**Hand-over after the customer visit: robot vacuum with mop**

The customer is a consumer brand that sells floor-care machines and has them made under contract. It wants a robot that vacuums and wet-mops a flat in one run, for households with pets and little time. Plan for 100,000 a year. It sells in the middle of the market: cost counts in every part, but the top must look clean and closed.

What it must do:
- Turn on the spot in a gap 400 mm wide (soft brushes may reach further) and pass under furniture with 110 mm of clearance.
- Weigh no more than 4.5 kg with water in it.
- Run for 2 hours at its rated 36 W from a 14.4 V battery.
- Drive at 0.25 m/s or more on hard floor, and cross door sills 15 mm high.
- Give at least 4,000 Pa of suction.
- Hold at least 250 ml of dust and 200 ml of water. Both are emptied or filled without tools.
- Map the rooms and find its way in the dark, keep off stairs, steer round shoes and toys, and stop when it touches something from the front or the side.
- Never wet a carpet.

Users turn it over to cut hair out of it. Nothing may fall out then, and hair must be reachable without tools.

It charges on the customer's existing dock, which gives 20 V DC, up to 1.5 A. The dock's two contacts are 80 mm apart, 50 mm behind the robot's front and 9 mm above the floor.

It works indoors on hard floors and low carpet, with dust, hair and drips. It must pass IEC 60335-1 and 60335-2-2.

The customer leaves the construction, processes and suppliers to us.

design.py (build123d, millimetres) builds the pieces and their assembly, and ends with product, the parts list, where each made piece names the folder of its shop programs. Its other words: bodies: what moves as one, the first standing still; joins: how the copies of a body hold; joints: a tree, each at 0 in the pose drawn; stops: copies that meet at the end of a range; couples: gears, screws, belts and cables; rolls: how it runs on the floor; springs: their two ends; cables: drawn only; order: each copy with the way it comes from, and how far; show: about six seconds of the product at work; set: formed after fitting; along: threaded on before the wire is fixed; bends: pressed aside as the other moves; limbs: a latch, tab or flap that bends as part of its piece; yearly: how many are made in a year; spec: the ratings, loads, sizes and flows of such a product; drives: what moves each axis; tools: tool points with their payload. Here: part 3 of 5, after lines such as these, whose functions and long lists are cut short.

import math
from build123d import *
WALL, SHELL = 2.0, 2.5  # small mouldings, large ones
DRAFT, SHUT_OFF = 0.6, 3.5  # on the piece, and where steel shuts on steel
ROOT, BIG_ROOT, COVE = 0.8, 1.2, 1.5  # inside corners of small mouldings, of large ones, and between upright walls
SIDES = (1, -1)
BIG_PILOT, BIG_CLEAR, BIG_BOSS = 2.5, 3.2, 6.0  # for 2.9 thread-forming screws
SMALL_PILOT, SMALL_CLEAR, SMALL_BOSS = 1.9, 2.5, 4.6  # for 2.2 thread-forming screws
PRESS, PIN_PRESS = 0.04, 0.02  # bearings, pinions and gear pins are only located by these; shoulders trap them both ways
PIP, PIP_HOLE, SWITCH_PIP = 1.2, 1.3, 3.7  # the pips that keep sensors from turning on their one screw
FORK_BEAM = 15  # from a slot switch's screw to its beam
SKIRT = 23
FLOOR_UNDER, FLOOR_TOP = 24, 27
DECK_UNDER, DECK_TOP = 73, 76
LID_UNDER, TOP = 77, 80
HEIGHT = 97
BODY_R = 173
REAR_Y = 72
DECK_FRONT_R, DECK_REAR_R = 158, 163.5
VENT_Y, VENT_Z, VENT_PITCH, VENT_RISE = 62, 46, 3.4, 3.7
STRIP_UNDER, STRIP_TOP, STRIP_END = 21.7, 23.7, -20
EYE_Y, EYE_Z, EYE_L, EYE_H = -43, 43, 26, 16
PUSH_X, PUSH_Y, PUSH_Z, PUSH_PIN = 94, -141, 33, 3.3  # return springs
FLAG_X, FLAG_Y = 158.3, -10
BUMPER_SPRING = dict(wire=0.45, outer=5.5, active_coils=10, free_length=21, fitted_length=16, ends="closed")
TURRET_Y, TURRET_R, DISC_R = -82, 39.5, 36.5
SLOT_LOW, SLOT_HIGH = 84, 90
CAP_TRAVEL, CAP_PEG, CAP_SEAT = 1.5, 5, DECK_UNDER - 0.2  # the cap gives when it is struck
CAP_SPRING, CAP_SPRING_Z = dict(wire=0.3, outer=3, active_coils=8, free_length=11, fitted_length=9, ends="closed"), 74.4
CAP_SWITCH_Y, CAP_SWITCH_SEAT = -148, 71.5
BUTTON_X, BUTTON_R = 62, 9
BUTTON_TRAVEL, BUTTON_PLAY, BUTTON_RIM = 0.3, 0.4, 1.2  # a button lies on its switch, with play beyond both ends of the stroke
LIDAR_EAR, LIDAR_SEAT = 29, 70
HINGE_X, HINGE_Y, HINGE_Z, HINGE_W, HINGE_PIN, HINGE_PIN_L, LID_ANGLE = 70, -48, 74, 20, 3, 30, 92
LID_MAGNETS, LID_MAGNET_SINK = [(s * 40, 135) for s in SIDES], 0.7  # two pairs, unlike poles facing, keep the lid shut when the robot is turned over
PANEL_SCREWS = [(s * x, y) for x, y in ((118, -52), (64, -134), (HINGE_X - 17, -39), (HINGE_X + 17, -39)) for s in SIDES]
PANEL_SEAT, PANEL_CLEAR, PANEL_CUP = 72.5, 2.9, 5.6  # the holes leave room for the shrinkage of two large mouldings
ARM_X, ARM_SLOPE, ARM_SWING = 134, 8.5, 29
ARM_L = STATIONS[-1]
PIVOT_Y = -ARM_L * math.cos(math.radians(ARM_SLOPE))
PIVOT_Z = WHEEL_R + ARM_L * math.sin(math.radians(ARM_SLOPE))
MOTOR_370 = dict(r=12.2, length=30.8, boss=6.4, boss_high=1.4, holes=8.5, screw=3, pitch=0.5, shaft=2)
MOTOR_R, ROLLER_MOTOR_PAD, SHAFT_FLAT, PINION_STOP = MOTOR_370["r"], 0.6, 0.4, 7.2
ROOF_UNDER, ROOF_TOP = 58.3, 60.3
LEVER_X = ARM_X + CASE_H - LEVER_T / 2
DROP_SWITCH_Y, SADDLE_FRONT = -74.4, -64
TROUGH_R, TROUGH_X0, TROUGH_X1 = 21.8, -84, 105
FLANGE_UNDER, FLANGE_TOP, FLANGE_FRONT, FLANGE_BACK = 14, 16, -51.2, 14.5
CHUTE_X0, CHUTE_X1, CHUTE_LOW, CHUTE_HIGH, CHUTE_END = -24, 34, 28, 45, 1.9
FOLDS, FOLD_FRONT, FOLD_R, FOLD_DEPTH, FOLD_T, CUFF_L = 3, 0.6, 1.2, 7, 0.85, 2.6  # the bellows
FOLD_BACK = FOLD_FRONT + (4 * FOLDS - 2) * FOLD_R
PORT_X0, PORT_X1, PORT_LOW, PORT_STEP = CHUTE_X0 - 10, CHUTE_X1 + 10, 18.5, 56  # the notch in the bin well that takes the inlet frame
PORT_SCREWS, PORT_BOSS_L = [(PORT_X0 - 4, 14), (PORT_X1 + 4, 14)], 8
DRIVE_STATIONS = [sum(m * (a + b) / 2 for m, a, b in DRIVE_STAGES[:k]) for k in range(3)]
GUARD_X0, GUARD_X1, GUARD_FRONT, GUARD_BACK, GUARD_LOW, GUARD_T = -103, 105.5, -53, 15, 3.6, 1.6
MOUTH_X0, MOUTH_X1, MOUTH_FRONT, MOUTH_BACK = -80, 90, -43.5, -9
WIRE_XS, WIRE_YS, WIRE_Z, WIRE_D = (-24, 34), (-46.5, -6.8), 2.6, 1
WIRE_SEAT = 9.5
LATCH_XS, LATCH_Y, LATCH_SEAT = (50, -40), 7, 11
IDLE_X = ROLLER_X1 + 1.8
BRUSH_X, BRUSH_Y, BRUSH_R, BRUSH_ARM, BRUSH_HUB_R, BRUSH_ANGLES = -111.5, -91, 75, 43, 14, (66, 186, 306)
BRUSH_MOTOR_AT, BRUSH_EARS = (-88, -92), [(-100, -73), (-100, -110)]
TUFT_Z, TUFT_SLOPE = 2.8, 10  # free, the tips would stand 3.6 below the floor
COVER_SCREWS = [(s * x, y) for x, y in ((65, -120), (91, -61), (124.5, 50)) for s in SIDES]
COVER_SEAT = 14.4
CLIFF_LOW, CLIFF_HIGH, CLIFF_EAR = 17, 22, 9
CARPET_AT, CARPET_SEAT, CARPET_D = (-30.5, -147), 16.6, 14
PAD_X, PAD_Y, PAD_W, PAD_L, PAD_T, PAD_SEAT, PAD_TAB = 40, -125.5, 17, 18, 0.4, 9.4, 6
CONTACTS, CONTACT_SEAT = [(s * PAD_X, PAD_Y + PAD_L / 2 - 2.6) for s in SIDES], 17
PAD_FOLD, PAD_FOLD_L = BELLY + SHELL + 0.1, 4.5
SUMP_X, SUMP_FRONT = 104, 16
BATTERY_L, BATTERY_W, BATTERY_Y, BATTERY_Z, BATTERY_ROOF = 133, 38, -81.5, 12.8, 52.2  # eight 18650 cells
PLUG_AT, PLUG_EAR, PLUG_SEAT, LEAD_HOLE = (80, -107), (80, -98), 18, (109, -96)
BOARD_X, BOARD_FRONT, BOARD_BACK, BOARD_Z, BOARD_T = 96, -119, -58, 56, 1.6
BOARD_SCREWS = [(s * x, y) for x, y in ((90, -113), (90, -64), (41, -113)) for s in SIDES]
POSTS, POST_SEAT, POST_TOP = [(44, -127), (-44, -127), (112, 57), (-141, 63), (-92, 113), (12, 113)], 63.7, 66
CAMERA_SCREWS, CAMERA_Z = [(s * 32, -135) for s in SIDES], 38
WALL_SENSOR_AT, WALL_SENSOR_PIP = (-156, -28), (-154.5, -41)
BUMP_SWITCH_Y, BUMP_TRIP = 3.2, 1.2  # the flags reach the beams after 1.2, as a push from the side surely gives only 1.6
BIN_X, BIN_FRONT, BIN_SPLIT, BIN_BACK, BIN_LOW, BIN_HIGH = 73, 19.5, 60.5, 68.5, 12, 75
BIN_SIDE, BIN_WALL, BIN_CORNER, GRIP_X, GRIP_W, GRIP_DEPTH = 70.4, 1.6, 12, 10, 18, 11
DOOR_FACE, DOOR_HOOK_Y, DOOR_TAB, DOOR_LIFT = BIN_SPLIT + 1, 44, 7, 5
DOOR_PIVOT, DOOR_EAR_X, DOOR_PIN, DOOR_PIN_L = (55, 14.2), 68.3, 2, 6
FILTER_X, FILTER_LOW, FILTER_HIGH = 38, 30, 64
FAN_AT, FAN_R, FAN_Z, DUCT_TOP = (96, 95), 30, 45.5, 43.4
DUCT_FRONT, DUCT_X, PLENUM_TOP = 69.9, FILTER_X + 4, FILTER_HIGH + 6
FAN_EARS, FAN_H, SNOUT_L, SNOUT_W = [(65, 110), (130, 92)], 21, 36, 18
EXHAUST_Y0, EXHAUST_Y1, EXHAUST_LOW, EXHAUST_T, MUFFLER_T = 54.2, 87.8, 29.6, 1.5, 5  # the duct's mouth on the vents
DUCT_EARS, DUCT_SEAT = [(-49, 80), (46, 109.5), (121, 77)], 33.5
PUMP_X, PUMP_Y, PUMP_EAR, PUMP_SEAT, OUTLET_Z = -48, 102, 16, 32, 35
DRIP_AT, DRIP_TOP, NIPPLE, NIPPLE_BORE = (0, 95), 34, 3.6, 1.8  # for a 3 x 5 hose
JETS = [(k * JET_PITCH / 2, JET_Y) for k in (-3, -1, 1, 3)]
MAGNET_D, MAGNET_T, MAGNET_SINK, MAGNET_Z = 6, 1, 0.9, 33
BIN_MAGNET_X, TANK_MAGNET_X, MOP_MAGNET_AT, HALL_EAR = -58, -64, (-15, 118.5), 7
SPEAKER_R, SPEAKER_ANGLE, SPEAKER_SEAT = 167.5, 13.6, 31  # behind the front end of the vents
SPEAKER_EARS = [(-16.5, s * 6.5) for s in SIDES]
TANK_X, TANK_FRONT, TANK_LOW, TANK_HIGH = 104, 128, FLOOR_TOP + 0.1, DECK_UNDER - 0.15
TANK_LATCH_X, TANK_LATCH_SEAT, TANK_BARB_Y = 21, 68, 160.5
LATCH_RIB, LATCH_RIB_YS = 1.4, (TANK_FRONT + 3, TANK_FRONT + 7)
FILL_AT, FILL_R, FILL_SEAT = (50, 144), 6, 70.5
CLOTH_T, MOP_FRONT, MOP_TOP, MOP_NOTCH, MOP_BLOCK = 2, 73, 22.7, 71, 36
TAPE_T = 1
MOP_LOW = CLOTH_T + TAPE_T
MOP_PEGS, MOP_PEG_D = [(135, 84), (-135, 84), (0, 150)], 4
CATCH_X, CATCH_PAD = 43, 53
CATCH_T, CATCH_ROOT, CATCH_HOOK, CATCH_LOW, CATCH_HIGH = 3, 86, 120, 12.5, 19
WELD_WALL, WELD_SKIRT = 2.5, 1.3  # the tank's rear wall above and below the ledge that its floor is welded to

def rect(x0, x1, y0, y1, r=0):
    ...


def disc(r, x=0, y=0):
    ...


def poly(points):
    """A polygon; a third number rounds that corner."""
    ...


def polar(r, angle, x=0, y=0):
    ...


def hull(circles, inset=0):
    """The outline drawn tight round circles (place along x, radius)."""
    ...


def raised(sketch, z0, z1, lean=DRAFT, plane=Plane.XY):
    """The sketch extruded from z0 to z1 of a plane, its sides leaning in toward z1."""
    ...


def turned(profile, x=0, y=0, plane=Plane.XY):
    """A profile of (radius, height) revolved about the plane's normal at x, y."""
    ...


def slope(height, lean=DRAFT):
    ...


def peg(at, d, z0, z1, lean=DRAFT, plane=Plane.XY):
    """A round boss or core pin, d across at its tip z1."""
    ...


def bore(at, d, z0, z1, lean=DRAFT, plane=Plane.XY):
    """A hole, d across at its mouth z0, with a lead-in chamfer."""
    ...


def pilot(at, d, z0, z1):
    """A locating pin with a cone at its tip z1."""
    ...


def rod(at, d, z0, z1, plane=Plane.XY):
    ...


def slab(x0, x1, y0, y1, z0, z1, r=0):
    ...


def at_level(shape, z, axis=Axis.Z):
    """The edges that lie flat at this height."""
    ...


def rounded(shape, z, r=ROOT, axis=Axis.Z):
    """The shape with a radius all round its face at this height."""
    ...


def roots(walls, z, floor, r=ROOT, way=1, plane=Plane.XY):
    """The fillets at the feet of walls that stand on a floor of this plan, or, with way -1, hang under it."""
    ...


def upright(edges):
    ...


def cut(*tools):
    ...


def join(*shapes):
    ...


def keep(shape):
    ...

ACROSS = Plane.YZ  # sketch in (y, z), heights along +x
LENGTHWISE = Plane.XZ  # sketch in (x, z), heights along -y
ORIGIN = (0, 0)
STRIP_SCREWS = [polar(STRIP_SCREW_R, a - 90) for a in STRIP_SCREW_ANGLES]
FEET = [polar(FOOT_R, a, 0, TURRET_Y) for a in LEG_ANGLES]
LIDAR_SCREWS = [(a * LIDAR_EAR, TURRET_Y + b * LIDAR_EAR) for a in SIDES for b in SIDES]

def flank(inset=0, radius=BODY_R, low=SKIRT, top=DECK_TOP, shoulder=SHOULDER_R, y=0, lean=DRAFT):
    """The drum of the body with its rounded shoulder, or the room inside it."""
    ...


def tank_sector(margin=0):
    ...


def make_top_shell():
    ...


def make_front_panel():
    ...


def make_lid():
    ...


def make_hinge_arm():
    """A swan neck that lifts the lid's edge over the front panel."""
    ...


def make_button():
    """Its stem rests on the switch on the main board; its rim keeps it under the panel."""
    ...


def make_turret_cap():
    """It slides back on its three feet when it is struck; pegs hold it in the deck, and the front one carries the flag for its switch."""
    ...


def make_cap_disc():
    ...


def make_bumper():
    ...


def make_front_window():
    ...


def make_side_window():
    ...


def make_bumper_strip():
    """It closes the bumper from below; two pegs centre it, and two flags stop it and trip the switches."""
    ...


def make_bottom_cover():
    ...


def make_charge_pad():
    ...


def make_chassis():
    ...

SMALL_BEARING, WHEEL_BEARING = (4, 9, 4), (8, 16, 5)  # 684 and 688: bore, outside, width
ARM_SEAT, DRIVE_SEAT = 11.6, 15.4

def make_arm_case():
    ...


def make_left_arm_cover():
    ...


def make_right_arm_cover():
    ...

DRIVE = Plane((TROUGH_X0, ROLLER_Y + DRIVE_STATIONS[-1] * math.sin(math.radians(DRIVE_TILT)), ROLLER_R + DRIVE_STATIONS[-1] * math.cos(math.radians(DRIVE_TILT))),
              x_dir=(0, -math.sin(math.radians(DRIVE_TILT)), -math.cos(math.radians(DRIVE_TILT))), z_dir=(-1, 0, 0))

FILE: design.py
def make_guard_latch():
    """A hairpin spring: pressing the tab toward the middle frees the barb. Drawn in (x, z)."""
    top = 24
    pin = (disc(3.7, -2.4, top) - disc(2.4, -2.4, top)) & rect(-10, 10, top, 40)
    barb = poly([(1, FLANGE_TOP + 0.05), (2.3, FLANGE_TOP + 0.05), (2.3, FLANGE_TOP + 0.6), (1, FLANGE_TOP + 3.5)])
    outline = pin + rect(0, 1.3, 5, top) + rect(-6.1, -4.8, LATCH_SEAT, top) + rect(-9.5, -4.8, LATCH_SEAT, LATCH_SEAT + 1.4) + barb + rect(-1.6, 3.2, 4.2, 7.6, 0.8)
    with BuildPart() as p:
        add(raised(outline, -3, 3))
    return p.part


def make_scraper_lip():
    floor = GUARD_LOW + GUARD_T
    section = poly([(-4.4, floor, 0.6), (-4.4, floor + 1.2), (MOUTH_BACK - 0.7, floor + 1.2), (MOUTH_BACK - 6.3, 0.6), (MOUTH_BACK - 5.5, 0), (MOUTH_BACK - 0.1, floor - 0.4), (MOUTH_BACK - 0.1, floor)])
    with BuildPart() as p:
        add(raised(section, MOUTH_X0 + 2.2, MOUTH_X1 - 2.2, 0, ACROSS))
        cut(*[slab(x - 1.8, x + 1.8, -20, WIRE_YS[1] + 1, 0, 10) for x in WIRE_XS], *[rod((x, WIRE_YS[1]), 3.6, 0, 10) for x in WIRE_XS])
    return p.part


WIRE_BEND, CLINCH_R, CLINCH_L = 1.5, 0.7, 2.2
CLINCH_Z = WIRE_SEAT - WIRE_Z + WIRE_D / 2 + 0.05
WIRE_LEG = CLINCH_Z + CLINCH_L - (2 - math.pi / 2) * CLINCH_R


def guard_wire(clinched):
    """A staple, whose legs pass through the guard and are bent over."""
    span, leg = WIRE_YS[1] - WIRE_YS[0], CLINCH_Z - CLINCH_R if clinched else WIRE_LEG
    with BuildPart() as p:
        with BuildLine() as path:
            FilletPolyline((0, 0, leg), (0, 0, 0), (0, span, 0), (0, span, leg), radius=WIRE_BEND)
            for y, way in ((0, 1), (span, -1)) if clinched else ():
                TangentArc((0, y, leg), (0, y + way * CLINCH_R, CLINCH_Z), tangent=(0, 0, 1))
                Line((0, y + way * CLINCH_R, CLINCH_Z), (0, y + way * CLINCH_L, CLINCH_Z))
        line = path.wire()
        with BuildSketch(Plane(line @ 0, z_dir=line % 0)):
            Circle(WIRE_D / 2)
        sweep(path=line)
    return p.part


def make_guard_wire():
    return guard_wire(True)


def make_guard_skid():
    with BuildPart() as p:
        extrude(rect(-2.5, 2.5, -12.5, 12.5, 0.8), amount=1)
    return p.part


def duct_section(grow=0):
    return rect(CHUTE_X0 - WALL - grow, CHUTE_X1 + WALL + grow, CHUTE_LOW - WALL - grow, CHUTE_HIGH + WALL + grow, max(grow + 0.5, 0))


def bellows_wall():
    """Through one wall of the bellows and its cuffs: along y, and outward from the chute."""
    half, root, crest = FOLD_T / 2, FOLD_R + 1, FOLD_DEPTH - FOLD_R - FOLD_T / 2
    legs = [FOLD_FRONT + 2 * k * FOLD_R for k in range(2 * FOLDS)]
    bend = (disc(FOLD_R + half) - disc(FOLD_R - half)) & rect(-5, 5, 0, 5)
    bends = [Pos(y + FOLD_R, root) * Rot(0, 0, 180) * bend if k % 2 else Pos(y + FOLD_R, crest) * bend for k, y in enumerate(legs[:-1])]
    cuffs = [rect(y + way * half, y - way * CUFF_L, -0.2, 1.3) + rect(y - half, y + half, 1, root) for y, way in ((FOLD_FRONT, 1), (FOLD_BACK, -1))]
    return Sketch() + [rect(y - half, y + half, root, crest) for y in legs] + bends + cuffs


def make_inlet_duct():
    """A soft bellows that follows the floating housing; its cuffs are stretched over the beads of chute and inlet frame."""
    path = (LENGTHWISE * duct_section()).wire()
    top = Plane(((CHUTE_X0 + CHUTE_X1) / 2, 0, CHUTE_HIGH + WALL), x_dir=(0, 1, 0), z_dir=(1, 0, 0))
    with BuildPart() as p:
        sweep(top * bellows_wall(), path)
    return p.part


def port_bore():
    return raised(duct_section(-WALL), -PORT_FACE, 1.3 - FOLD_BACK, DRAFT, LENGTHWISE)


PORT_FACE, PORT_MIDDLE = SUMP_FRONT + WALL + 0.1, (CHUTE_LOW + CHUTE_HIGH) / 2


def behind_port():
    """The flat face that the bin's seal lies on, above the lip that rests on the sill."""
    side = poly([(PORT_FACE, 80), (PORT_FACE, PORT_LOW + 3.5), (PORT_FACE + 1.25, PORT_LOW + 1.5), (PORT_FACE + 1.25, 0), (40, 0), (40, 80)])
    return raised(side, -100, 100, 0, ACROSS)


def frame_plan(y0, y1):
    play = slope(PORT_MIDDLE - PORT_LOW) + 0.05
    return rect(PORT_X0 + play, PORT_X1 - play, y0, y1)


def make_inlet_frame():
    """It fills the notch in the bin well: its spigot carries the bellows, and the bin seals on its back."""
    plan, step = frame_plan(SUMP_FRONT, PORT_FACE + 2), PORT_STEP + 0.05
    wide = rect(PORT_SCREWS[0][0] - 3, PORT_SCREWS[1][0] + 3, SUMP_FRONT + slope(step - PORT_MIDDLE), PORT_FACE + 2)
    with BuildPart() as p:
        join(raised(plan, PORT_MIDDLE, step), raised(plan, PORT_MIDDLE, PORT_LOW + 0.1), raised(wide, step, DECK_UNDER - 0.1),
             slab(PORT_X0 + 1, PORT_X1 - 1, PORT_FACE - 0.15, PORT_FACE + 2, PORT_LOW - 2.5, PORT_LOW + 0.1),
             *[slab(x - 2.9, x + 2.9, FOLD_BACK - 1.3, PORT_FACE + 2, PORT_STEP, PORT_STEP + WALL, 1) for x, _ in PORT_SCREWS])
        for grow, y0, y1 in ((0, FOLD_BACK - 1.3, SUMP_FRONT + 1), (0.6, FOLD_BACK - 1.3, FOLD_BACK - 0.3)):
            join(*[raised(rect(CHUTE_X0 - WALL - grow, CHUTE_X1 + WALL + grow, y0, y1), PORT_MIDDLE, z) for z in (CHUTE_LOW - WALL - grow, CHUTE_HIGH + WALL + grow)])
        fillet([e for e in p.edges() if abs(e.center().Y - SUMP_FRONT) < 0.2 and CHUTE_X0 - 3 < e.center().X < CHUTE_X1 + 3 and abs(e.center().Z - PORT_MIDDLE) < 12], ROOT)
        cut(behind_port(), port_bore(), *[rod(at, SMALL_CLEAR, PORT_STEP, PORT_STEP + WALL) for at in PORT_SCREWS])
    return p.part


# ======== Side brush, about its own axis

BRUSH_SEAT, BRUSH_SHAFT_END, GEARBOX_LOW = 4.9, 6.5, 14.5
TUFT_BEND = ((54, 2.1, 1.2, 0.7), (65, 2.7, 0.6, 0.55), (BRUSH_R, 3.2, 0.5, 0.5))  # radius, half width, height and half thickness

def tuft_root():
    """The room of a tuft's root, which slopes down with the end of its arm; drawn in (radius, z)."""
    return poly([(BRUSH_ARM - r, TUFT_Z + slope(r, TUFT_SLOPE) + z) for r, z in ((4, -0.8), (0, -0.8), (0, 0.8), (4, 0.8))])


def make_side_brush():
    knee = TUFT_Z + slope(14, TUFT_SLOPE)
    side = poly([(10, knee - 1.7), (BRUSH_ARM - 14, knee - 1.7, 30), (BRUSH_ARM, TUFT_Z - 1.7), (BRUSH_ARM, TUFT_Z + 1.7), (BRUSH_ARM - 14, knee + 1.7, 30), (10, knee + 1.7)])
    arm = raised(side, -2.5, 2.5, 0, LENGTHWISE)
    with BuildPart() as p:
        add(turned([(0, 2.6), (BRUSH_HUB_R - 1, 2.6, 8), (BRUSH_HUB_R, 13.5), (0, 13.5)]))
        join(*[Rot(0, 0, a) * arm for a in (0, 120, 240)])
        cut(turned([(4.9, 14), (5, 6), (10.6, 6, 3), (BRUSH_HUB_R - 2.3, 14)]), peg(ORIGIN, 5.4, 2, BRUSH_SEAT, 1),
            raised(rect(-2.6, 2.6, -2.6, 2.6), 14, BRUSH_SHAFT_END), *[Rot(0, 0, a) * raised(tuft_root(), -1.6, 1.6, 0, LENGTHWISE) for a in (0, 120, 240)])
        cut(rod(ORIGIN, 2.7, 2, 10))
    return p.part


def make_bristle_tuft():
    """Straight when it is free; it is drawn as the floor bends it."""
    sections = ((BRUSH_ARM - 4, 1.6, TUFT_Z + slope(4, TUFT_SLOPE), 0.8), (BRUSH_ARM, 1.6, TUFT_Z, 0.8), *TUFT_BEND)
    with BuildPart() as p:
        loft([ACROSS.offset(x) * rect(-w, w, z - t, z + t) for x, w, z, t in sections], ruled=True)
    return p.part


# ======== Bin and air path


def bin_section(inset=0):
    x, corners = BIN_SIDE - inset, ((BIN_LOW + inset, BIN_CORNER - inset), (BIN_HIGH - inset, 4 - inset))
    return poly([(s * x, z, r) for s in SIDES for z, r in corners[::s]])


def bin_room(grow=0):
    front = BIN_FRONT + BIN_WALL - grow
    room = raised(bin_section(BIN_WALL - grow), -BIN_SPLIT - 1, -front, DRAFT, LENGTHWISE)
    return rounded(room, front, ROOT + grow, Axis.Y) - finger_wells(BIN_WALL - grow)


def finger_wells(grow=0):
    """Two wells in the top, with a fin between them to lift the bin by, and in the fin a hollow for the finger that lifts the door's tab."""
    low = BIN_HIGH - GRIP_DEPTH - grow
    wells = [raised(rect(s * (GRIP_X - grow), s * (GRIP_X + GRIP_W + grow), low, BIN_HIGH + 8, 4 + grow), -BIN_FRONT + 1, -BIN_FRONT - 24.5 - grow, DRAFT, LENGTHWISE) for s in SIDES]
    half = GRIP_X - BIN_WALL + 1.2 * grow
    return [*wells, raised(rect(-half, half, BIN_HIGH - 5 - grow, BIN_HIGH + 8, 2), -BIN_FRONT + 1, -DOOR_HOOK_Y - grow, DRAFT, LENGTHWISE)]


def inlet_section(grow=0):
    return rect(CHUTE_X0 + 1 - grow, CHUTE_X1 - 1 + grow, CHUTE_LOW + 1 - grow, CHUTE_HIGH + grow, 3 + grow)


def door_pin_holes(d, x0, x1):
    return [rod(DOOR_PIVOT, d, s * x0, s * x1, ACROSS) for s in SIDES]


def magnet_pocket(x, y, way, length=0):
    """In a wall that faces along y."""
    return rod((x, MAGNET_Z), MAGNET_D + 0.1, -y - way * length, -y + way * MAGNET_SINK, LENGTHWISE)


DOOR_PIN_X = DOOR_EAR_X + 2.5 - DOOR_PIN_L
KNUCKLE_R = DOOR_PIVOT[1] - BIN_LOW


def make_bin():
    with BuildPart() as p:
        add(rounded(raised(bin_section(), -BIN_SPLIT, -BIN_FRONT, DRAFT, LENGTHWISE), BIN_FRONT, BIN_WALL, Axis.Y))
        # A lug at each lower corner for the door's pins, the ridge that its tab hooks on, and two ribs a side that guide it in the well
        join(*[raised(rect(s * (BIN_SIDE - 8), s * (DOOR_EAR_X - 0.1), BIN_LOW, BIN_LOW + 6), -BIN_SPLIT, KNUCKLE_R - DOOR_PIVOT[0], DRAFT, LENGTHWISE) for s in SIDES],
             raised(rect(2.9 - DOOR_TAB, DOOR_TAB - 2.9, BIN_HIGH - 1, BIN_HIGH + 1.6), -BIN_SPLIT, -DOOR_HOOK_Y, DRAFT, LENGTHWISE))
        join(*[raised(rect(s * (BIN_SIDE - 1.2), s * BIN_X, z - 1.2, z + 1.2), -BIN_SPLIT, -BIN_FRONT - 2, DRAFT, LENGTHWISE) for s in SIDES for z in (28, 64)])
        fillet([e for e in p.edges(Select.NEW) if e.length > 20], ROOT)
        room = bin_room().solid()
        cut(room.fillet(ROOT, [e for e in room.edges() if e.center().Z > BIN_HIGH - BIN_WALL - 1 and abs(e.center().X) < GRIP_X + GRIP_W + 2 and e.center().Y < DOOR_HOOK_Y + 3 and e.length > 10]))
        join(*roots(finger_wells(BIN_WALL), -BIN_FRONT - BIN_WALL, bin_section(1), way=-1, plane=LENGTHWISE))
        cut(*[rounded(well, DOOR_HOOK_Y, axis=Axis.Y) for well in finger_wells()], raised(inlet_section(), -BIN_FRONT - 3, -BIN_FRONT, 0, LENGTHWISE), *door_pin_holes(DOOR_PIN - PIN_PRESS, DOOR_PIN_X, BIN_X))
    return p.part


def filter_section(grow=0):
    return rect(-FILTER_X - grow, FILTER_X + grow, FILTER_LOW - grow, FILTER_HIGH + grow, 2 + grow)


def door_tab():
    """A spring loop over the bin's ridge; its front end is lifted by a finger."""
    low, front = BIN_HIGH + 0.2, DOOR_HOOK_Y - 6.5
    side = poly([(BIN_BACK - 1, BIN_HIGH - 1), (BIN_BACK - 1, low + 1.4), (DOOR_FACE, low + 1.7), (front, low + 1.48), (front, low + 0.22), (DOOR_FACE, low), (DOOR_FACE, BIN_HIGH - 1)])
    plan = poly([(s * x, y) for s in SIDES for x, y in ((DOOR_TAB - 0.3, front), (DOOR_TAB, DOOR_FACE), (DOOR_TAB - 0.1, BIN_BACK))[::s]])
    return raised(side, -DOOR_TAB, DOOR_TAB, 0, ACROSS) & raised(plan, 70, 80, 0)


def tab_window(high=4):
    return raised(rect(2.7 - DOOR_TAB, DOOR_TAB - 2.7, BIN_HIGH + 0.05, BIN_HIGH + high), 0.1 - DOOR_HOOK_Y, -BIN_BACK - 1, -DRAFT, LENGTHWISE)


def make_bin_door():
    """It frames the filter, and swings down on two pins once its tab is lifted."""
    rim, back, (y, z) = BIN_WALL + 1.5, BIN_BACK - BIN_WALL, DOOR_PIVOT
    frame = raised(filter_section(4.4) - filter_section(2.9), -BIN_BACK + 1, -BIN_SPLIT + 3, DRAFT, LENGTHWISE)
    with BuildPart() as p:
        add(raised(bin_section(), -DOOR_FACE, -BIN_BACK, DRAFT, LENGTHWISE))
        for s in SIDES:
            x0, x1 = s * (DOOR_EAR_X + 0.05), s * (DOOR_EAR_X + 2.5)
            join(raised(rect(x0 - s * 1.5, x1, BIN_LOW, BIN_LOW + 8), -DOOR_FACE, -BIN_BACK, DRAFT, LENGTHWISE),
                 raised(rect(x0, x1, BIN_LOW, z + KNUCKLE_R), -DOOR_FACE, KNUCKLE_R - y, DRAFT, LENGTHWISE) & raised(disc(KNUCKLE_R, y, z) + rect(y, BIN_BACK, 0, 30), x0, x1, 0, ACROSS))
        cut(rounded(raised(bin_section(rim), -DOOR_FACE, -back, DRAFT, LENGTHWISE), back, axis=Axis.Y))
        join(raised((bin_section(BIN_WALL + 0.15) - bin_section(rim)) & rect(-100, 100, BIN_LOW + BIN_CORNER, 100), -DOOR_FACE, -BIN_SPLIT + 1.5, 0, LENGTHWISE),
             frame, *roots([frame], -back, bin_section(rim), plane=LENGTHWISE), door_tab(),
             rod((BIN_MAGNET_X, MAGNET_Z), MAGNET_D + 3, -BIN_BACK + 1, -BIN_BACK + BIN_WALL + MAGNET_SINK, LENGTHWISE))
        cut(raised(filter_section(), -BIN_BACK, -BIN_BACK + BIN_WALL, 0, LENGTHWISE), tab_window(), magnet_pocket(BIN_MAGNET_X, BIN_BACK, 1), *door_pin_holes(DOOR_PIN + 0.2, DOOR_EAR_X, BIN_X))
    return p.part


def make_door_seal():
    with BuildPart() as p:
        extrude(bin_section() - bin_section(BIN_WALL + 0.15), amount=1.5)
    return p.part


def make_filter():
    back = BIN_BACK - BIN_WALL
    with BuildPart() as p:
        add(rounded(raised(filter_section(2.95), -back, -back + 9, 0, LENGTHWISE), back, 1, Axis.Y))
        cut(*[slab(x - 0.7, x + 0.7, 0, 100, FILTER_LOW + 1, FILTER_HIGH - 1) for x in range(-36, 37, 3)])
    return p.part


def make_shutter():
    """A rubber flap that suction lifts; it keeps the dust in when the bin is out."""
    with BuildPart() as p:
        extrude(rect(CHUTE_X0 - 1, CHUTE_X1 + 1, CHUTE_LOW - 1, CHUTE_HIGH + 6, 2), amount=0.5)
    return p.part


def make_inlet_seal():
    with BuildPart() as p:
        extrude(inlet_section(4.5) - inlet_section(), amount=2)
    return p.part


def make_filter_seal():
    with BuildPart() as p:
        extrude(filter_section(4) - filter_section(), amount=2)
    return p.part


def make_fan_seal():
    with BuildPart() as p:
        extrude(disc(22) - disc(16), amount=3)
    return p.part


def fan_duct_body(inset=0):
    """A plenum behind the filter, and a channel to the room under the blower."""
    low, x, front, back = FLOOR_TOP - bool(inset), DUCT_X - inset, DUCT_FRONT - 0.5 + 1.2 * inset, 86 - inset
    with BuildPart() as p:
        add(raised(poly([(-x, front), (x, front), (x, back, 3 - inset), (-x, back, 3 - inset)]), low, PLENUM_TOP - inset))
        join(raised(rect(20 + inset, FAN_AT[0], REAR_Y + 2 + inset, 104 - inset, 3 - inset) + disc(22.6 - inset, *FAN_AT), low, DUCT_TOP - inset))
    return p.part


def before_duct():
    """The flat face that the bin's seal lies on, with a lead-in above and the window."""
    side = poly([(0, FLOOR_TOP), (DUCT_FRONT, FLOOR_TOP), (DUCT_FRONT, PLENUM_TOP - 1.5), (DUCT_FRONT + 0.9, PLENUM_TOP), (0, PLENUM_TOP)])
    return raised(side, -DUCT_X - 1, DUCT_X + 1, 0, ACROSS) + raised(filter_section(), 1 - DUCT_FRONT, -DUCT_FRONT - WALL - 0.4, 0, LENGTHWISE)


def make_fan_duct():
    with BuildPart() as p:
        add(fan_duct_body())
        reach = [(-FILTER_X - 2, 80), (46, 102), polar(21, -36, *FAN_AT)]
        # Three ears that fit over the bosses of the chassis
        webs = [Pos(*at) * Rot(0, 0, math.degrees(math.atan2(to[1] - at[1], to[0] - at[0]))) * rect(0, math.dist(at, to) + 2, -1.5, 1.5) for at, to in zip(DUCT_EARS, reach)]
        join(*[raised(disc(4.7, *at) + web, FLOOR_TOP, DUCT_SEAT + WALL) for at, web in zip(DUCT_EARS, webs)])
        room = rounded(rounded(fan_duct_body(WALL), PLENUM_TOP - WALL), DUCT_TOP - WALL)
        cut(room, before_duct(), rod(FAN_AT, 32, DUCT_TOP - 3, DUCT_TOP), *[peg(at, BIG_BOSS + 0.4, FLOOR_TOP, DUCT_SEAT) for at in DUCT_EARS],
            *[rod(at, BIG_CLEAR, DUCT_SEAT, DUCT_SEAT + WALL) for at in DUCT_EARS])
    return p.part


def make_duct_floor():
    """Welded into the duct all round, it makes it airtight."""
    with BuildPart() as p:
        add(fan_duct_body(WALL))
        keep(slab(-200, 200, 0, 200, FLOOR_TOP, FLOOR_TOP + WALL))
    return p.part


def exhaust_room(grow=0):
    """It flares from the blower's snout to the vents."""
    x, front, top = FAN_AT[0] + SNOUT_L, FAN_AT[1] - FAN_R, FAN_Z + FAN_H
    snout = rect(front - grow, front + SNOUT_W + grow, FAN_Z - grow, top + grow)
    wide = rect(EXHAUST_Y0 - grow, EXHAUST_Y1 + grow, EXHAUST_LOW - grow, top + grow)
    with BuildPart() as p:
        loft([ACROSS.offset(at) * section for at, section in ((x - 6, snout), (x + 1 - grow / 2, snout), (x + 12 - grow / 2, wide), (BODY_R, wide))], ruled=True)
    return p.part


def make_exhaust_duct():
    """A soft duct: its cuff is stretched on the blower's snout, and its rim lies on the shell round the vents."""
    with BuildPart() as p:
        add(exhaust_room(EXHAUST_T - 0.2))
        cut(exhaust_room(-0.2))
        keep(flank(SHELL - 0.3))
    return p.part


def make_muffler():
    with BuildPart() as p:
        add(exhaust_room(-0.2))
        keep(flank(SHELL + 1.5))
        cut(rod(ORIGIN, 2 * (BODY_R - SHELL - 2 - MUFFLER_T), 0, TOP), *[slab(100, 200, EXHAUST_Y0 + 3, EXHAUST_Y1 - 3, z - 1, z + 1) for z in range(34, 64, 4)])
    return p.part


# ======== Tank and mop


def tank_channel(grow=0):
    return raised(rect(-TANK_LATCH_X - grow, TANK_LATCH_X + grow, 100, 200), TANK_LATCH_SEAT - grow, DECK_TOP + 1, -3)


def tank_room(grow=0):
    roof = TANK_HIGH - WALL + grow
    with BuildPart() as p:
        add(rounded(raised(rect(-TANK_X + WALL - grow, TANK_X - WALL + grow, TANK_FRONT + WALL - grow, 200, 2 + grow), SKIRT - 1, roof), roof, WALL / 2))
        keep(flank(WELD_WALL - grow, low=SKIRT - 1))
        cut(tank_channel(WALL - grow), peg(FILL_AT, 24 - 2 * grow, DECK_TOP, FILL_SEAT - WALL + grow))
    return p.part


def tank_arc():
    return raised(tank_sector(0.15), DECK_TOP + 0.1, SKIRT - 1)


def tank_top():
    """The room above the chamber, which the deck fills."""
    return peg(ORIGIN, 2 * DECK_REAR_R + 0.7, 90, TANK_HIGH)


def fill_recess():
    return peg(FILL_AT, 20, DECK_TOP, FILL_SEAT)


def tank_outlet():
    return rod((PUMP_X, OUTLET_Z), 7, -TANK_FRONT + 60, -TANK_FRONT - 3, LENGTHWISE)


def tank_magnet_pocket():
    return magnet_pocket(TANK_MAGNET_X, TANK_FRONT + 0.1, -1, 60)


def weld_seat():
    """The rebate in the rear wall: with the ends of the other walls it makes one flat face all round the floor."""
    return flank(WELD_SKIRT, low=SKIRT - 1) & raised(rect(-TANK_X - 0.6, TANK_X + 0.6, 100, 200), SKIRT - 1, TANK_LOW + WALL)


def make_tank():
    """The smoked rear wall: a water chamber in the middle, and a wing to each side."""
    with BuildPart() as p:
        add(flank())
        cut(flank(WALL, low=SKIRT - 1))
        keep(tank_arc())
        join(raised(rect(-TANK_X, TANK_X, TANK_FRONT - 0.3, 200, 4), DECK_TOP, TANK_LOW + WALL) & flank(WALL / 2))
        fillet(upright(p.edges(Select.NEW)), ROOT)  # at the wings' roots
        room = tank_room().solid()
        cut(tank_top(), room.fillet(WALL / 2, [e for e in at_level(room, TANK_LATCH_SEAT - WALL) if not e.is_interior]), tank_channel(), fill_recess())
        cut(rod(FILL_AT, 2 * FILL_R, 60, FILL_SEAT), tank_outlet(), tank_magnet_pocket(), weld_seat())
        # Lugs that locate the latch between its ribs
        join(*[raised(rect(s * 8, s * 14, LATCH_RIB_YS[0] + LATCH_RIB + 0.05, LATCH_RIB_YS[1] - 0.05), TANK_LATCH_SEAT, TANK_LATCH_SEAT + 1) for s in SIDES])
    return p.part


def make_tank_floor():
    """A tongue centres it; the energy director round its rim melts into the seam and is not drawn"""
    with BuildPart() as p:
        extrude(Plane.XY.offset(TANK_LOW) * (rect(-TANK_X, TANK_X, TANK_FRONT, 200, 4) & disc(BODY_R - WELD_SKIRT - 0.2)), amount=WALL)
        # The front edge clears the fillet of the bay's wall
        cut(raised(poly([(TANK_FRONT, TANK_LOW), (TANK_FRONT + ROOT, TANK_LOW), (TANK_FRONT, TANK_LOW + ROOT)]), -TANK_X, TANK_X, 0, ACROSS))
        tongue = [rect(-TANK_X + WALL + k, TANK_X - WALL - k, TANK_FRONT + WALL + k, 200, 2) & disc(BODY_R - WELD_WALL - k - 0.1) for k in (0.1, 1.3)]
        extrude(Plane.XY.offset(TANK_LOW + WALL) * (tongue[0] - tongue[1]), amount=1.5)
    return p.part


def make_tank_latch():
    """A spring plate: pressing its rear edge lowers the barb out of the deck."""
    under = TANK_LATCH_SEAT + 3
    with BuildPart() as p:
        add(raised(rect(-TANK_LATCH_X + 2.5, TANK_LATCH_X - 2.5, TANK_FRONT + 2, 200, 2) & disc(BODY_R - 2), under, under + 1.6, 0))
        join(*[raised(rect(-16, 16, y, y + LATCH_RIB), under, TANK_LATCH_SEAT) for y in LATCH_RIB_YS],
             raised((disc(BODY_R - 2.5) - disc(BODY_R - 4.5)) & rect(-17, 17, 0, 200), under + 1, DECK_TOP - 1.5, 0),
             raised(poly([(TANK_BARB_Y - 4.5, under + 1), (TANK_BARB_Y, under + 1), (TANK_BARB_Y, DECK_UNDER + 1), (TANK_BARB_Y - 0.8, DECK_UNDER + 1)]), -9, 9, 0, ACROSS))
    return p.part


def make_fill_plug():
    """A pinhole lets air in as the water goes."""
    with BuildPart() as p:
        add(turned([(0.4, 1.6), (9, 1.6, 0.5), (9, 0), (FILL_R + 0.3, 0), (FILL_R + 0.3, -WALL), (FILL_R + 0.7, -WALL - 0.3), (FILL_R - 0.5, -4.5), (FILL_R - 1.8, -4.5), (FILL_R - 1.9, 0), (0.4, 0)]))
    return p.part


VALVE_D, VALVE_L, VALVE_SEAT = 4, 6, 3.7
VALVE_GRIP, VALVE_MIDDLE = VALVE_D - 0.4, VALVE_SEAT + VALVE_L / 2  # grommet and pickup each grip one half of it
PICKUP_W, PICKUP_L, PICKUP_BORE, PICKUP_GAP = 6, 7.5, 2.6, 1


def make_tank_grommet():
    """It seals the tank's outlet: the pump's nozzle enters it from the front, and the valve sits behind a rib."""
    grip = VALVE_GRIP / 2
    with BuildPart() as p:
        add(turned([(2.4, 1.3), (5, 1.3), (5, 0), (3.7, 0), (3.7, -WALL), (4.1, -WALL - 0.3), (2.9, -VALVE_MIDDLE), (grip, -VALVE_MIDDLE), (grip, -VALVE_SEAT), (1.3, -VALVE_SEAT),
                    (1.3, 0.6 - VALVE_SEAT), (grip, 0.6 - VALVE_SEAT), (grip, 0.4)]))
    return p.part


def pickup_riser():
    """The way up from the tank's floor to the room behind the valve."""
    return rod((0, -VALVE_L / 2 - 0.3 - PICKUP_BORE / 2), PICKUP_BORE, 1, 30, LENGTHWISE)


def make_tank_pickup():
    """An elbow on the valve's inner end; it stands on the tank's floor on two runners, and draws the water from between them."""
    r, floor = PICKUP_W / 2, TANK_LOW + WALL - OUTLET_Z
    with BuildPart() as p:
        extrude(disc(r) + rect(-r, r, floor, 0) - rect(-r / 2, r / 2, floor, floor + PICKUP_GAP), amount=-PICKUP_L)
        cut(bore(ORIGIN, VALVE_GRIP, 0, 1.2 - PICKUP_L, 0), pickup_riser())
    return p.part


def mop_plan(inset=0):
    with BuildSketch() as s:
        add(disc(BODY_R - 0.4 - inset) & rect(-200, 200, MOP_FRONT + inset, 200))
        fillet(s.vertices().group_by(Axis.Y)[0], 9 - inset)
    return s.sketch


def mop_notches(grow=0):
    return [poly([(s * x, y) for x, y in ((MOP_BLOCK - grow, 200), (MOP_BLOCK - grow, 146 - grow), (MOP_NOTCH - 12 + grow, 146 - grow), (MOP_NOTCH + 14 + 1.4 * grow, 172 - grow), (MOP_NOTCH + 14 + 1.4 * grow, 200))]) for s in SIDES]


def finger_recess(grow=0):
    return rect(-20 - grow, 20 + grow, 164 - grow, 200, 3 + grow)


def make_mop_plate():
    floor = MOP_LOW + SHELL
    with BuildPart() as p:
        extrude(Plane.XY.offset(MOP_LOW) * mop_plan(), amount=SHELL)
        block = raised(mop_plan() - mop_notches() - finger_recess(), floor, MOP_TOP)
        join(block, *roots([block], floor, mop_plan(0.3)), raised((mop_plan() - mop_plan(WALL)) & rect(-21, 21, 160, 200), floor, 9))
        # The hollow leaves ribs, an open tube under each jet and three posts that bear under the chassis
        ribs = [raised(rect(x - 0.8, x + 0.8, MOP_FRONT, BODY_R), floor, MOP_TOP - SHELL) for x in (-112, -82, 82, 112)]
        posts = [*[peg(at, 7.6, floor, MOP_TOP - SHELL) for at in JETS], *[peg(at, 7, floor, FLOOR_UNDER) for at in MOP_PEGS]]
        join(*posts)
        cut(rounded(raised(mop_room(), floor, MOP_TOP + 1, -DRAFT) - ribs - posts, floor, WALL / 2))
        cut(*[raised(rect(s * (CATCH_X - CATCH_T / 2 - 3.8), s * (CATCH_X + CATCH_T / 2 + 0.8), 140, 150), floor + 2, MOP_TOP + 1, -DRAFT) for s in SIDES])
        # The pegs on the posts, and the seats of the catches
        join(*[pilot(at, MOP_PEG_D, FLOOR_UNDER, FLOOR_TOP - 0.1) for at in MOP_PEGS],
             *[raised(rect(s * CATCH_X - CATCH_T / 2 - 1.6, s * CATCH_X + CATCH_T / 2 + 1.6, CATCH_ROOT - 9.6, CATCH_ROOT)
                      - rect(s * CATCH_X - CATCH_T / 2, s * CATCH_X + CATCH_T / 2, CATCH_ROOT - 8, 200), floor, CATCH_HIGH) for s in SIDES])
        cut(*[peg(at, 5, MOP_LOW, MOP_TOP) for at in JETS], *[peg(at, 3.4, MOP_LOW, FLOOR_UNDER - 2) for at in MOP_PEGS])
    return p.part


def mop_room(grow=0):
    return mop_plan(WALL + 0.2 - grow) - mop_notches(WALL + 0.2 - grow) - finger_recess(WALL + 0.2 - grow)


def make_mop_cover():
    """It closes the mop plate from above, but for the pegs, the water and the hooks."""
    ways = [disc(4, *at) for at in MOP_PEGS] + [disc(2.5, *at) for at in JETS] + [rect(s * (CATCH_X - 4.5), s * (CATCH_X + 3.7), CATCH_HOOK - 4, CATCH_HOOK + 4, 1) for s in SIDES]
    with BuildPart() as p:
        extrude(Plane.XY.offset(MOP_TOP - SHELL) * (mop_room() - ways), amount=SHELL)
        cut(rod(MOP_MAGNET_AT, MAGNET_D + 0.1, MOP_TOP - MAGNET_SINK, MOP_TOP))
    return p.part


def mop_catch(s):
    """A spring arm: squeezing its pad toward the middle frees the hook from the chassis."""
    floor, half = MOP_LOW + SHELL, CATCH_T / 2
    arm = rect(CATCH_ROOT - 8, CATCH_ROOT, floor, CATCH_HIGH) + rect(CATCH_ROOT - 1, 155, CATCH_LOW, CATCH_HIGH - 0.8) + rect(CATCH_HOOK - 3, CATCH_HOOK + 3, CATCH_LOW, FLOOR_TOP + 3.5)
    barb = poly([(s * (CATCH_X + half + x), FLOOR_TOP + z) for x, z in ((-0.2, 0.25), (0.95, 0.25), (0.95, 0.8), (-0.2, 3.5))])
    with BuildPart() as p:
        add(raised(arm, s * (CATCH_X - half), s * (CATCH_X + half), 0, ACROSS))
        join(raised(barb, -CATCH_HOOK - 2.9, -CATCH_HOOK + 2.9, 0, LENGTHWISE), raised(rect(154, 165.5, 8, CATCH_HIGH, 2), s * (CATCH_X - half), s * CATCH_PAD, 3, ACROSS))
        cut(raised(rect(155.6, 163.9, 9.6, CATCH_HIGH - 1.6, 0.8), s * (CATCH_X - half), s * (CATCH_PAD - 1.6), 3, ACROSS))
    return p.part


def make_left_catch():
    return mop_catch(1)


def make_right_catch():
    return mop_catch(-1)


def make_mop_cloth():
    with BuildPart() as p:
        extrude(mop_plan(-1) & rect(-200, 200, MOP_FRONT + 2.5, 200), amount=CLOTH_T)
    return p.part


def make_tape():
    """One half of a hook-and-loop fastener."""
    with BuildPart() as p:
        extrude(mop_plan(4) - [disc(7, *at) for at in JETS] - rect(-100, 100, 122, 136, 6), amount=TAPE_T / 2)
    return p.part


def make_main_board():
    with BuildPart() as p:
        extrude(rect(-BOARD_X, BOARD_X, BOARD_FRONT, BOARD_BACK, 3) - [disc(1.35, *at) for at in BOARD_SCREWS], amount=BOARD_T)
    return p.part


# ======== Bought parts, to their outer sizes


def screw(d, length, head, high, pointed=True):
    """A pan-head screw with a cross recess."""
    tip = [(0.1 * d, -length), (d / 2, 0.8 * d - length)] if pointed else [(0.4 * d, -length), (d / 2, 0.12 * d - length)]
    with BuildPart() as p:
        add(turned([(0, -length), *tip, (d / 2, 0), (head / 2, 0), (head / 2, 0.55 * high), (0.33 * head, high), (0, high)]))
        cut(raised(rect(-0.26 * head, 0.26 * head, -0.3, 0.3) + rect(-0.3, 0.3, -0.26 * head, 0.26 * head), 0.45 * high, high, 0))
    return p.part


def ring(inside, outside, length):
    with BuildPart() as p:
        extrude(disc(outside / 2) - disc(inside / 2), amount=length)
    return p.part


def bearing_rings(size):
    bore_d, outside, width = size
    split = bore_d + 0.32 * (outside - bore_d)
    return ring(bore_d, split, width), ring(split + 0.1, outside, width)


def dowel(d, length):
    return turned([(0, 0), (0.4 * d, 0), (d / 2, d / 10), (d / 2, length - d / 10), (0.4 * d, length), (0, length)])


def coil(spring):
    return ring(spring["outer"] - 2 * spring["wire"], spring["outer"], spring["fitted_length"])


def make_motor(motor, encoder=False):
    r, length, hole, boss = motor["r"], motor["length"], motor["shaft"] / 2 + 0.05, motor["boss"] / 2
    with BuildPart() as p:
        add(turned([(hole, -length), (r, -length), (r, 0, 0.8), (boss, 0), (boss, motor["boss_high"]), (hole, motor["boss_high"])]))
        if encoder:
            join(turned([(hole, -length - 1.2), (r - 1, -length - 1.2), (r - 1, -length), (hole, -length)]))
        join(*[slab(-1, 1, s * 9 - 0.3, s * 9 + 0.3, -length - 3.4, -length) for s in SIDES])
        cut(*[rod((0, s * motor["holes"]), motor["screw"], -4, 0) for s in SIDES])
    return p.part


def make_motor_rotor(motor, encoder=False):
    length, flat = motor["length"], motor["boss_high"] + 1.2
    with BuildPart() as p:
        add(rod(ORIGIN, motor["shaft"], -length - 1.5, flat + 4.4))
        join(rod(ORIGIN, 13 if encoder else 4, -length - 3.6, -length - 1.4))
        cut(slab(motor["shaft"] / 2 - SHAFT_FLAT, 2, -2, 2, flat, flat + 4.4))
    return p.part


def make_brush_motor():
    output = (BRUSH_X, BRUSH_Y)
    reach = math.dist(output, BRUSH_MOTOR_AT)
    along = Pos(*output) * Rot(0, 0, math.degrees(math.atan2(BRUSH_MOTOR_AT[1] - BRUSH_Y, BRUSH_MOTOR_AT[0] - BRUSH_X)))
    with BuildPart() as p:
        add(along * raised(hull(((0, 12.5), (reach, 14))), GEARBOX_LOW, FLOOR_UNDER, 0))
        join(rod(BRUSH_MOTOR_AT, 2 * MOTOR_R, FLOOR_UNDER, 49), *[slab(x - 3.6, x + 3.6, y - 3.6 * math.copysign(1, BRUSH_Y - y), BRUSH_Y, FLOOR_UNDER - WALL, FLOOR_UNDER, 3) for x, y in BRUSH_EARS])
        cut(*[rod(at, BIG_CLEAR, 10, 30) for at in BRUSH_EARS], rod(output, 7.1, 10, 22))
    return p.part


def make_brush_shaft():
    with BuildPart() as p:
        add(rod(ORIGIN, 7, 13.6, 21.9))
        join(slab(-2.5, 2.5, -2.5, 2.5, BRUSH_SHAFT_END, 13.6, 0.6))
        cut(rod(ORIGIN, 2.5, BRUSH_SHAFT_END, 13))
    return p.part


def make_blower():
    top = FAN_Z + FAN_H
    with BuildPart() as p:
        extrude(Plane.XY.offset(FAN_Z) * (disc(FAN_R) + rect(0, SNOUT_L, -FAN_R, SNOUT_W - FAN_R)), amount=top - FAN_Z)
        ears = [(x - FAN_AT[0], y - FAN_AT[1]) for x, y in FAN_EARS]
        join(rod(ORIGIN, 34, top, top + 6), *[Rot(0, 0, math.degrees(math.atan2(y, x))) * slab(20, math.hypot(x, y) + 3.6, -3.6, 3.6, FAN_Z + 2, FAN_Z + 4, 3) for x, y in ears])
        cut(raised(disc(FAN_R - 1.6) + rect(0, SNOUT_L + 1, 1.6 - FAN_R, SNOUT_W - 1.6 - FAN_R), FAN_Z + 1.6, top - 1.6, 0), rod(ORIGIN, 30, FAN_Z, FAN_Z + 2), rod(ORIGIN, 3.1, top - 2, top + 4),
            *[rod(at, BIG_CLEAR, FAN_Z, top) for at in ears])
    return p.part


def make_impeller():
    back = FAN_Z + 17.5
    vane = raised(poly([(11, 0), (19, -5), (22.5, -11), (23.2, -10.4), (19.7, -4.3), (11.4, 0.8)]), FAN_Z + 2.4, back, 0)
    with BuildPart() as p:
        add(rod(ORIGIN, 52, back, back + 1.3))
        join(rod(ORIGIN, 3, back, FAN_Z + 24.9), peg(ORIGIN, 5, back, back - 7, 25), *[Rot(0, 0, a) * vane for a in range(0, 360, 40)])
    return p.part


LIDAR_LOW, LIDAR_SPLIT = 65, 77


def make_lidar():
    with BuildPart() as p:
        add(turned([(0, LIDAR_LOW), (35, LIDAR_LOW), (35, DECK_UNDER - 0.5), (30, DECK_UNDER - 0.5), (30, LIDAR_SPLIT), (10.05, LIDAR_SPLIT), (10.05, 69), (0, 69)]))
        reach = LIDAR_EAR * math.sqrt(2)
        join(*[Rot(0, 0, a) * slab(30, reach + 3, -3, 3, LIDAR_SEAT - WALL, LIDAR_SEAT, 2.5) for a in range(45, 360, 90)])
        with PolarLocations(reach, 4, 45):
            Cylinder(SMALL_CLEAR / 2, 2 * DECK_TOP, mode=Mode.SUBTRACT)
    return p.part


def make_lidar_head():
    with BuildPart() as p:
        add(turned([(0, 69.1), (10, 69.1), (10, LIDAR_SPLIT + 0.5), (32, LIDAR_SPLIT + 0.5), (32, HEIGHT - 3.6, 2), (0, HEIGHT - 3.6)]))
        cut(*[rod((s * 9, (SLOT_LOW + SLOT_HIGH) / 2), 7, 27, 35, LENGTHWISE) for s in SIDES])
    return p.part


def make_camera():
    """Camera, lamp and receiver in the middle, and a line laser at each end."""
    with BuildPart() as p:
        add(slab(-52, 52, -150, -141, CAMERA_Z, 60, 2))
        join(slab(-32, 32, -157, -145, CAMERA_Z, 60, 2), *[slab(x - 3.8, x + 3.8, -145, y + 3.8, CAMERA_Z, CAMERA_Z + WALL, 3) for x, y in CAMERA_SCREWS],
             *[rod((x, 50), d, 150, reach, LENGTHWISE) for x, d, reach in ((0, 11, 159), (-23, 8, 158), (23, 8, 158), (-44.5, 7, 150.8), (44.5, 7, 150.8))])
        cut(*[rod(at, BIG_CLEAR, 30, 50) for at in CAMERA_SCREWS])
    return p.part


def make_cliff_sensor():
    with BuildPart() as p:
        add(slab(-4, 4, -11, 11, CLIFF_LOW, CLIFF_HIGH, 1.5))
        join(slab(-CLIFF_EAR - 2.6, 0, -2.6, 2.6, CLIFF_HIGH - 1.5, CLIFF_HIGH, 2))
        cut(rod((-CLIFF_EAR, 0), SMALL_CLEAR, 10, 30), *[rod((0, s * 5.5), 4.5, CLIFF_LOW, CLIFF_LOW + 1) for s in SIDES], slab(-4, 4, -1.1, 1.1, CLIFF_LOW, CLIFF_HIGH - 2))
    return p.part


def make_carpet_sensor():
    return turned([(0, 12.4), (5.8, 12.4), (5.8, CARPET_SEAT), (CARPET_D / 2, CARPET_SEAT), (CARPET_D / 2, FLOOR_UNDER), (0, FLOOR_UNDER)])


def make_wall_sensor():
    x, y = WALL_SENSOR_AT
    with BuildPart() as p:
        add(slab(x - 4, x + 3.5, EYE_Y - 8, EYE_Y + 10, FLOOR_TOP, EYE_Z + 6, 1.5))
        join(slab(x - 2.6, x + 2.6, EYE_Y, y + 2.6, PUMP_SEAT, PUMP_SEAT + WALL, 2), rod(WALL_SENSOR_PIP, PIP, FLOOR_TOP - 1.5, FLOOR_TOP))
        cut(rod(WALL_SENSOR_AT, SMALL_CLEAR, 20, 40), *[rod((EYE_Y + 1 + s * 4, EYE_Z), 5, x - 5, x - 3, ACROSS) for s in SIDES])
    return p.part


def fork_sensor(slot, reach):
    """Its beam crosses the slot 2 from the tips."""
    with BuildPart() as p:
        add(slab(-slot / 2 - 2.8, slot / 2 + 2.8, 2.6, reach, 0, 6.5))
        join(slab(-2.6, 2.6, -2.6, 5, 0, 2, 2), rod((0, SWITCH_PIP), PIP, -1.5, 0))
        cut(slab(-slot / 2, slot / 2, 5, reach + 1, 0, 7), rod(ORIGIN, SMALL_CLEAR, 0, 2))
    return p.part


def make_slot_switch():
    return fork_sensor(4.4, FORK_BEAM + 2)


def make_bump_switch():
    return fork_sensor(8, BUMP_SWITCH_Y - FLAG_Y - BUMP_TRIP)


def make_hall_sensor():
    with BuildPart() as p:
        add(slab(-4, 4, -3, 0, FLOOR_TOP, FLOOR_TOP + 10, 0.8))
        join(slab(-2.6, 2.6, -HALL_EAR - 2.6, -1, PUMP_SEAT, PUMP_SEAT + WALL, 2), rod((0, -1.5), PIP, FLOOR_TOP - 1.5, FLOOR_TOP))
        cut(rod((0, -HALL_EAR), SMALL_CLEAR, 20, 40))
    return p.part


def make_tact_switch():
    with BuildPart() as p:
        add(slab(-3, 3, -3, 3, 0, 3.5))
        cut(rod(ORIGIN, 3.6, 2.5 - BUTTON_TRAVEL, 3.5))
    return p.part


def make_pump():
    with BuildPart() as p:
        add(slab(-11, 11, -13, 13, FLOOR_TOP + 0.5, 48, 3))
        join(slab(-PUMP_EAR - 2.8, PUMP_EAR + 2.8, -2.8, 2.8, PUMP_SEAT, PUMP_SEAT + WALL, 2.5), peg((0, 5), NIPPLE, 48, 54),
             rod((0, OUTLET_Z), 4, -12, PUMP_Y - TANK_FRONT - 3, LENGTHWISE))
        cut(*[rod((s * PUMP_EAR, 0), SMALL_CLEAR, 20, 40) for s in SIDES], rod((0, OUTLET_Z), 2.2, -4, -40, LENGTHWISE), rod((0, 5), NIPPLE_BORE + 0.3, OUTLET_Z - 1.2, 55))
    return p.part


def make_speaker():
    with BuildPart() as p:
        add(slab(-11.5, 0, -10.3, 10.3, SPEAKER_SEAT, VENT_Z + 11, 1.5))
        join(slab(-19.5, -5, -9.5, 9.5, SPEAKER_SEAT, SPEAKER_SEAT + WALL, 2.5))
        cut(turned([(0, -2), (3, -3), (8.5, -0.5), (8.5, 0), (0, 0)], 0, VENT_Z, ACROSS), *[rod(at, SMALL_CLEAR, 20, 40) for at in SPEAKER_EARS])
    return p.part


def make_battery():
    with BuildPart() as p:
        add(raised(rect(-BATTERY_W / 2, BATTERY_W / 2, 0, BATTERY_W, 9), -BATTERY_L / 2, BATTERY_L / 2, 0, ACROSS))
    return p.part


def make_battery_plug():
    x, y = PLUG_AT
    with BuildPart() as p:
        add(slab(x - 10, x + 10, y - 4.5, y + 4.5, PLUG_SEAT - 4.5, PLUG_SEAT + 3, 1))
        join(slab(x - 2.8, x + 2.8, y, PLUG_EAR[1] + 2.8, PLUG_SEAT - WALL, PLUG_SEAT, 2))
        cut(rod(PLUG_EAR, SMALL_CLEAR, 10, 30))
    return p.part

def make_contact_pin():
    """17.5 long when free; it is drawn as the pad presses it in, by 1.5 of its 2.5 of stroke."""
    tip = PAD_FOLD + PAD_T
    return turned([(0, tip), (1, tip, 0.5), (1, CONTACT_SEAT - 1), (2.25, CONTACT_SEAT - 1), (2.25, CONTACT_SEAT), (1.5, CONTACT_SEAT), (1.5, FLOOR_TOP + 1.5), (1.1, FLOOR_TOP + 2), (0, FLOOR_TOP + 2)])


# ======== Assembly

ARMS = [Plane((s * ARM_X, PIVOT_Y, PIVOT_Z), x_dir=(0, *polar(1, -ARM_SLOPE)), z_dir=(s, 0, 0)).location for s in SIDES]
AXLES = [arm * Pos(ARM_L, 0) for arm in ARMS]
GEARBOX = DRIVE.location
ROLLER_SHAFT = GEARBOX * Pos(DRIVE_STATIONS[-1], 0)
CASES = [*ARMS, GEARBOX]
ROLLER_MOTOR_PLACE = GEARBOX * Pos(0, 0, -ROLLER_MOTOR_PAD)
OUTLET = Pos(PUMP_X, TANK_FRONT + 0.1, OUTLET_Z) * LENGTHWISE.location
BRUSH = Pos(BRUSH_X, BRUSH_Y) * Rot(0, 0, BRUSH_ANGLES[0])
FLIP = Rot(180, 0, 0)
BOARD_TOP = BOARD_Z + BOARD_T
DROP_SWITCHES = [Pos(s * LEVER_X, DROP_SWITCH_Y, ROOF_TOP) for s in SIDES]
BUMP_SWITCHES = [Pos(s * FLAG_X, BUMP_SWITCH_Y, FLOOR_TOP) * Rot(0, 0, 180) for s in SIDES]
CAP_SWITCH = Pos(0, CAP_SWITCH_Y, CAP_SWITCH_SEAT) * Rot(0, 180, 0)
CAP_SPRINGS = [(x, y + CAP_PEG / 2, CAP_SPRING_Z) for x, y in FEET[:2]]
BUMPER_SPRINGS = [(s * PUSH_X, PUSH_Y, PUSH_Z) for s in SIDES]
SHUTTER_Y = BIN_FRONT + BIN_WALL
BIN_OUT = 130  # lifted so far, its door swings clear of the deck


def on_roller(x):
    """A place on the roller's axis, with z along +x."""
    return ROLLER_SHAFT * Pos(0, 0, TROUGH_X0 - x) * FLIP


def from_above(points, z):
    return [Pos(x, y, z) for x, y in points]


def from_below(points, z):
    return [Pos(x, y, z) * FLIP for x, y in points]


def facing(y):
    """A place for a flat piece drawn in (x, z), whose thickness runs from y toward the front."""
    return Pos(0, y) * LENGTHWISE.location


MAGNET_PLACES = [Pos(BIN_MAGNET_X, 0, MAGNET_Z) * facing(BIN_BACK - MAGNET_SINK + MAGNET_T), Pos(TANK_MAGNET_X, 0, MAGNET_Z) * facing(TANK_FRONT + 0.1 + MAGNET_SINK),
                 Pos(*MOP_MAGNET_AT, MOP_TOP - MAGNET_SINK), *from_above(LID_MAGNETS, DECK_TOP - LID_MAGNET_SINK), *from_below(LID_MAGNETS, LID_UNDER + LID_MAGNET_SINK)]


if __name__ == "__main__":
    big, small = screw(2.9, 9.5, 5.5, 2.4), screw(2.2, 6.5, 4.2, 1.8)
    wheel_inner, wheel_outer = bearing_rings(WHEEL_BEARING)
    small_inner, small_outer = bearing_rings(SMALL_BEARING)
    small_bearings = [*[axle * Pos(0, 0, ARM_SEAT - 4) for axle in AXLES], ROLLER_SHAFT * Pos(0, 0, DRIVE_SEAT - 4), on_roller(IDLE_X)]
    placed = lambda piece, places: [place * piece for place in places]
    tape = make_tape()
    assembly = Compound(children=[
        Location() * make_chassis(),  # Chassis-1
        Location() * make_top_shell(),  # Top shell-1
        Location() * make_front_panel(),  # Front panel-1
        Location() * make_lid(),  # Lid-1
        *placed(make_hinge_arm(), [Pos(s * HINGE_X, HINGE_Y, HINGE_Z) * ACROSS.location for s in SIDES]),  # Hinge arm
        *placed(dowel(HINGE_PIN, HINGE_PIN_L), [Pos(s * HINGE_X - HINGE_PIN_L / 2, HINGE_Y, HINGE_Z) * ACROSS.location for s in SIDES]),  # Hinge pin
        *placed(make_button(), [Pos(s * BUTTON_X, TURRET_Y) for s in SIDES]),  # Button
        Pos(0, TURRET_Y) * make_turret_cap(),  # Turret cap-1
        Pos(0, TURRET_Y, HEIGHT - 0.5) * make_cap_disc(),  # Cap disc-1
        Pos(0, TURRET_Y) * make_lidar(),  # Lidar base-1
        Pos(0, TURRET_Y) * make_lidar_head(),  # Lidar head-1
        *placed(small, from_below(LIDAR_SCREWS, LIDAR_SEAT - WALL)),  # Lidar screw
        *placed(screw(2.2, 4.5, 7.5, 1.6), from_below(FEET, CAP_SEAT)),  # Cap screw
        *placed(coil(CAP_SPRING), [Pos(at) * Rot(-90, 0, 0) for at in CAP_SPRINGS]),  # Cap spring
        *placed(small, from_below(PANEL_SCREWS, PANEL_SEAT - 1.8)),  # Panel screw
        *placed(big, from_below(POSTS, POST_SEAT)),  # Post screw
        Location() * make_bumper(),  # Bumper-1
        Location() * make_front_window(),  # Front window-1
        Location() * make_side_window(),  # Side window-1
        Location() * make_bumper_strip(),  # Bumper strip-1
        *placed(small, from_below(STRIP_SCREWS, STRIP_UNDER)),  # Strip screw
        *placed(coil(BUMPER_SPRING), [Pos(at) * Rot(-90, 0, 0) for at in BUMPER_SPRINGS]),  # Bumper spring
        Location() * make_bottom_cover(),  # Bottom cover-1
        *placed(make_charge_pad(), [Pos(s * PAD_X, PAD_Y, PAD_SEAT - PAD_T) for s in SIDES]),  # Charge pad
        *placed(make_contact_pin(), from_above(CONTACTS, 0)),  # Contact pin
        *placed(big, from_below(COVER_SCREWS, COVER_SEAT - 1.8)),  # Cover screw
        *placed(make_arm_case(), ARMS),  # Arm case
        ARMS[0] * make_left_arm_cover(),  # Left arm cover-1
        ARMS[1] * make_right_arm_cover(),  # Right arm cover-1
        *placed(make_motor(MOTOR_370, True), ARMS),  # Wheel motor
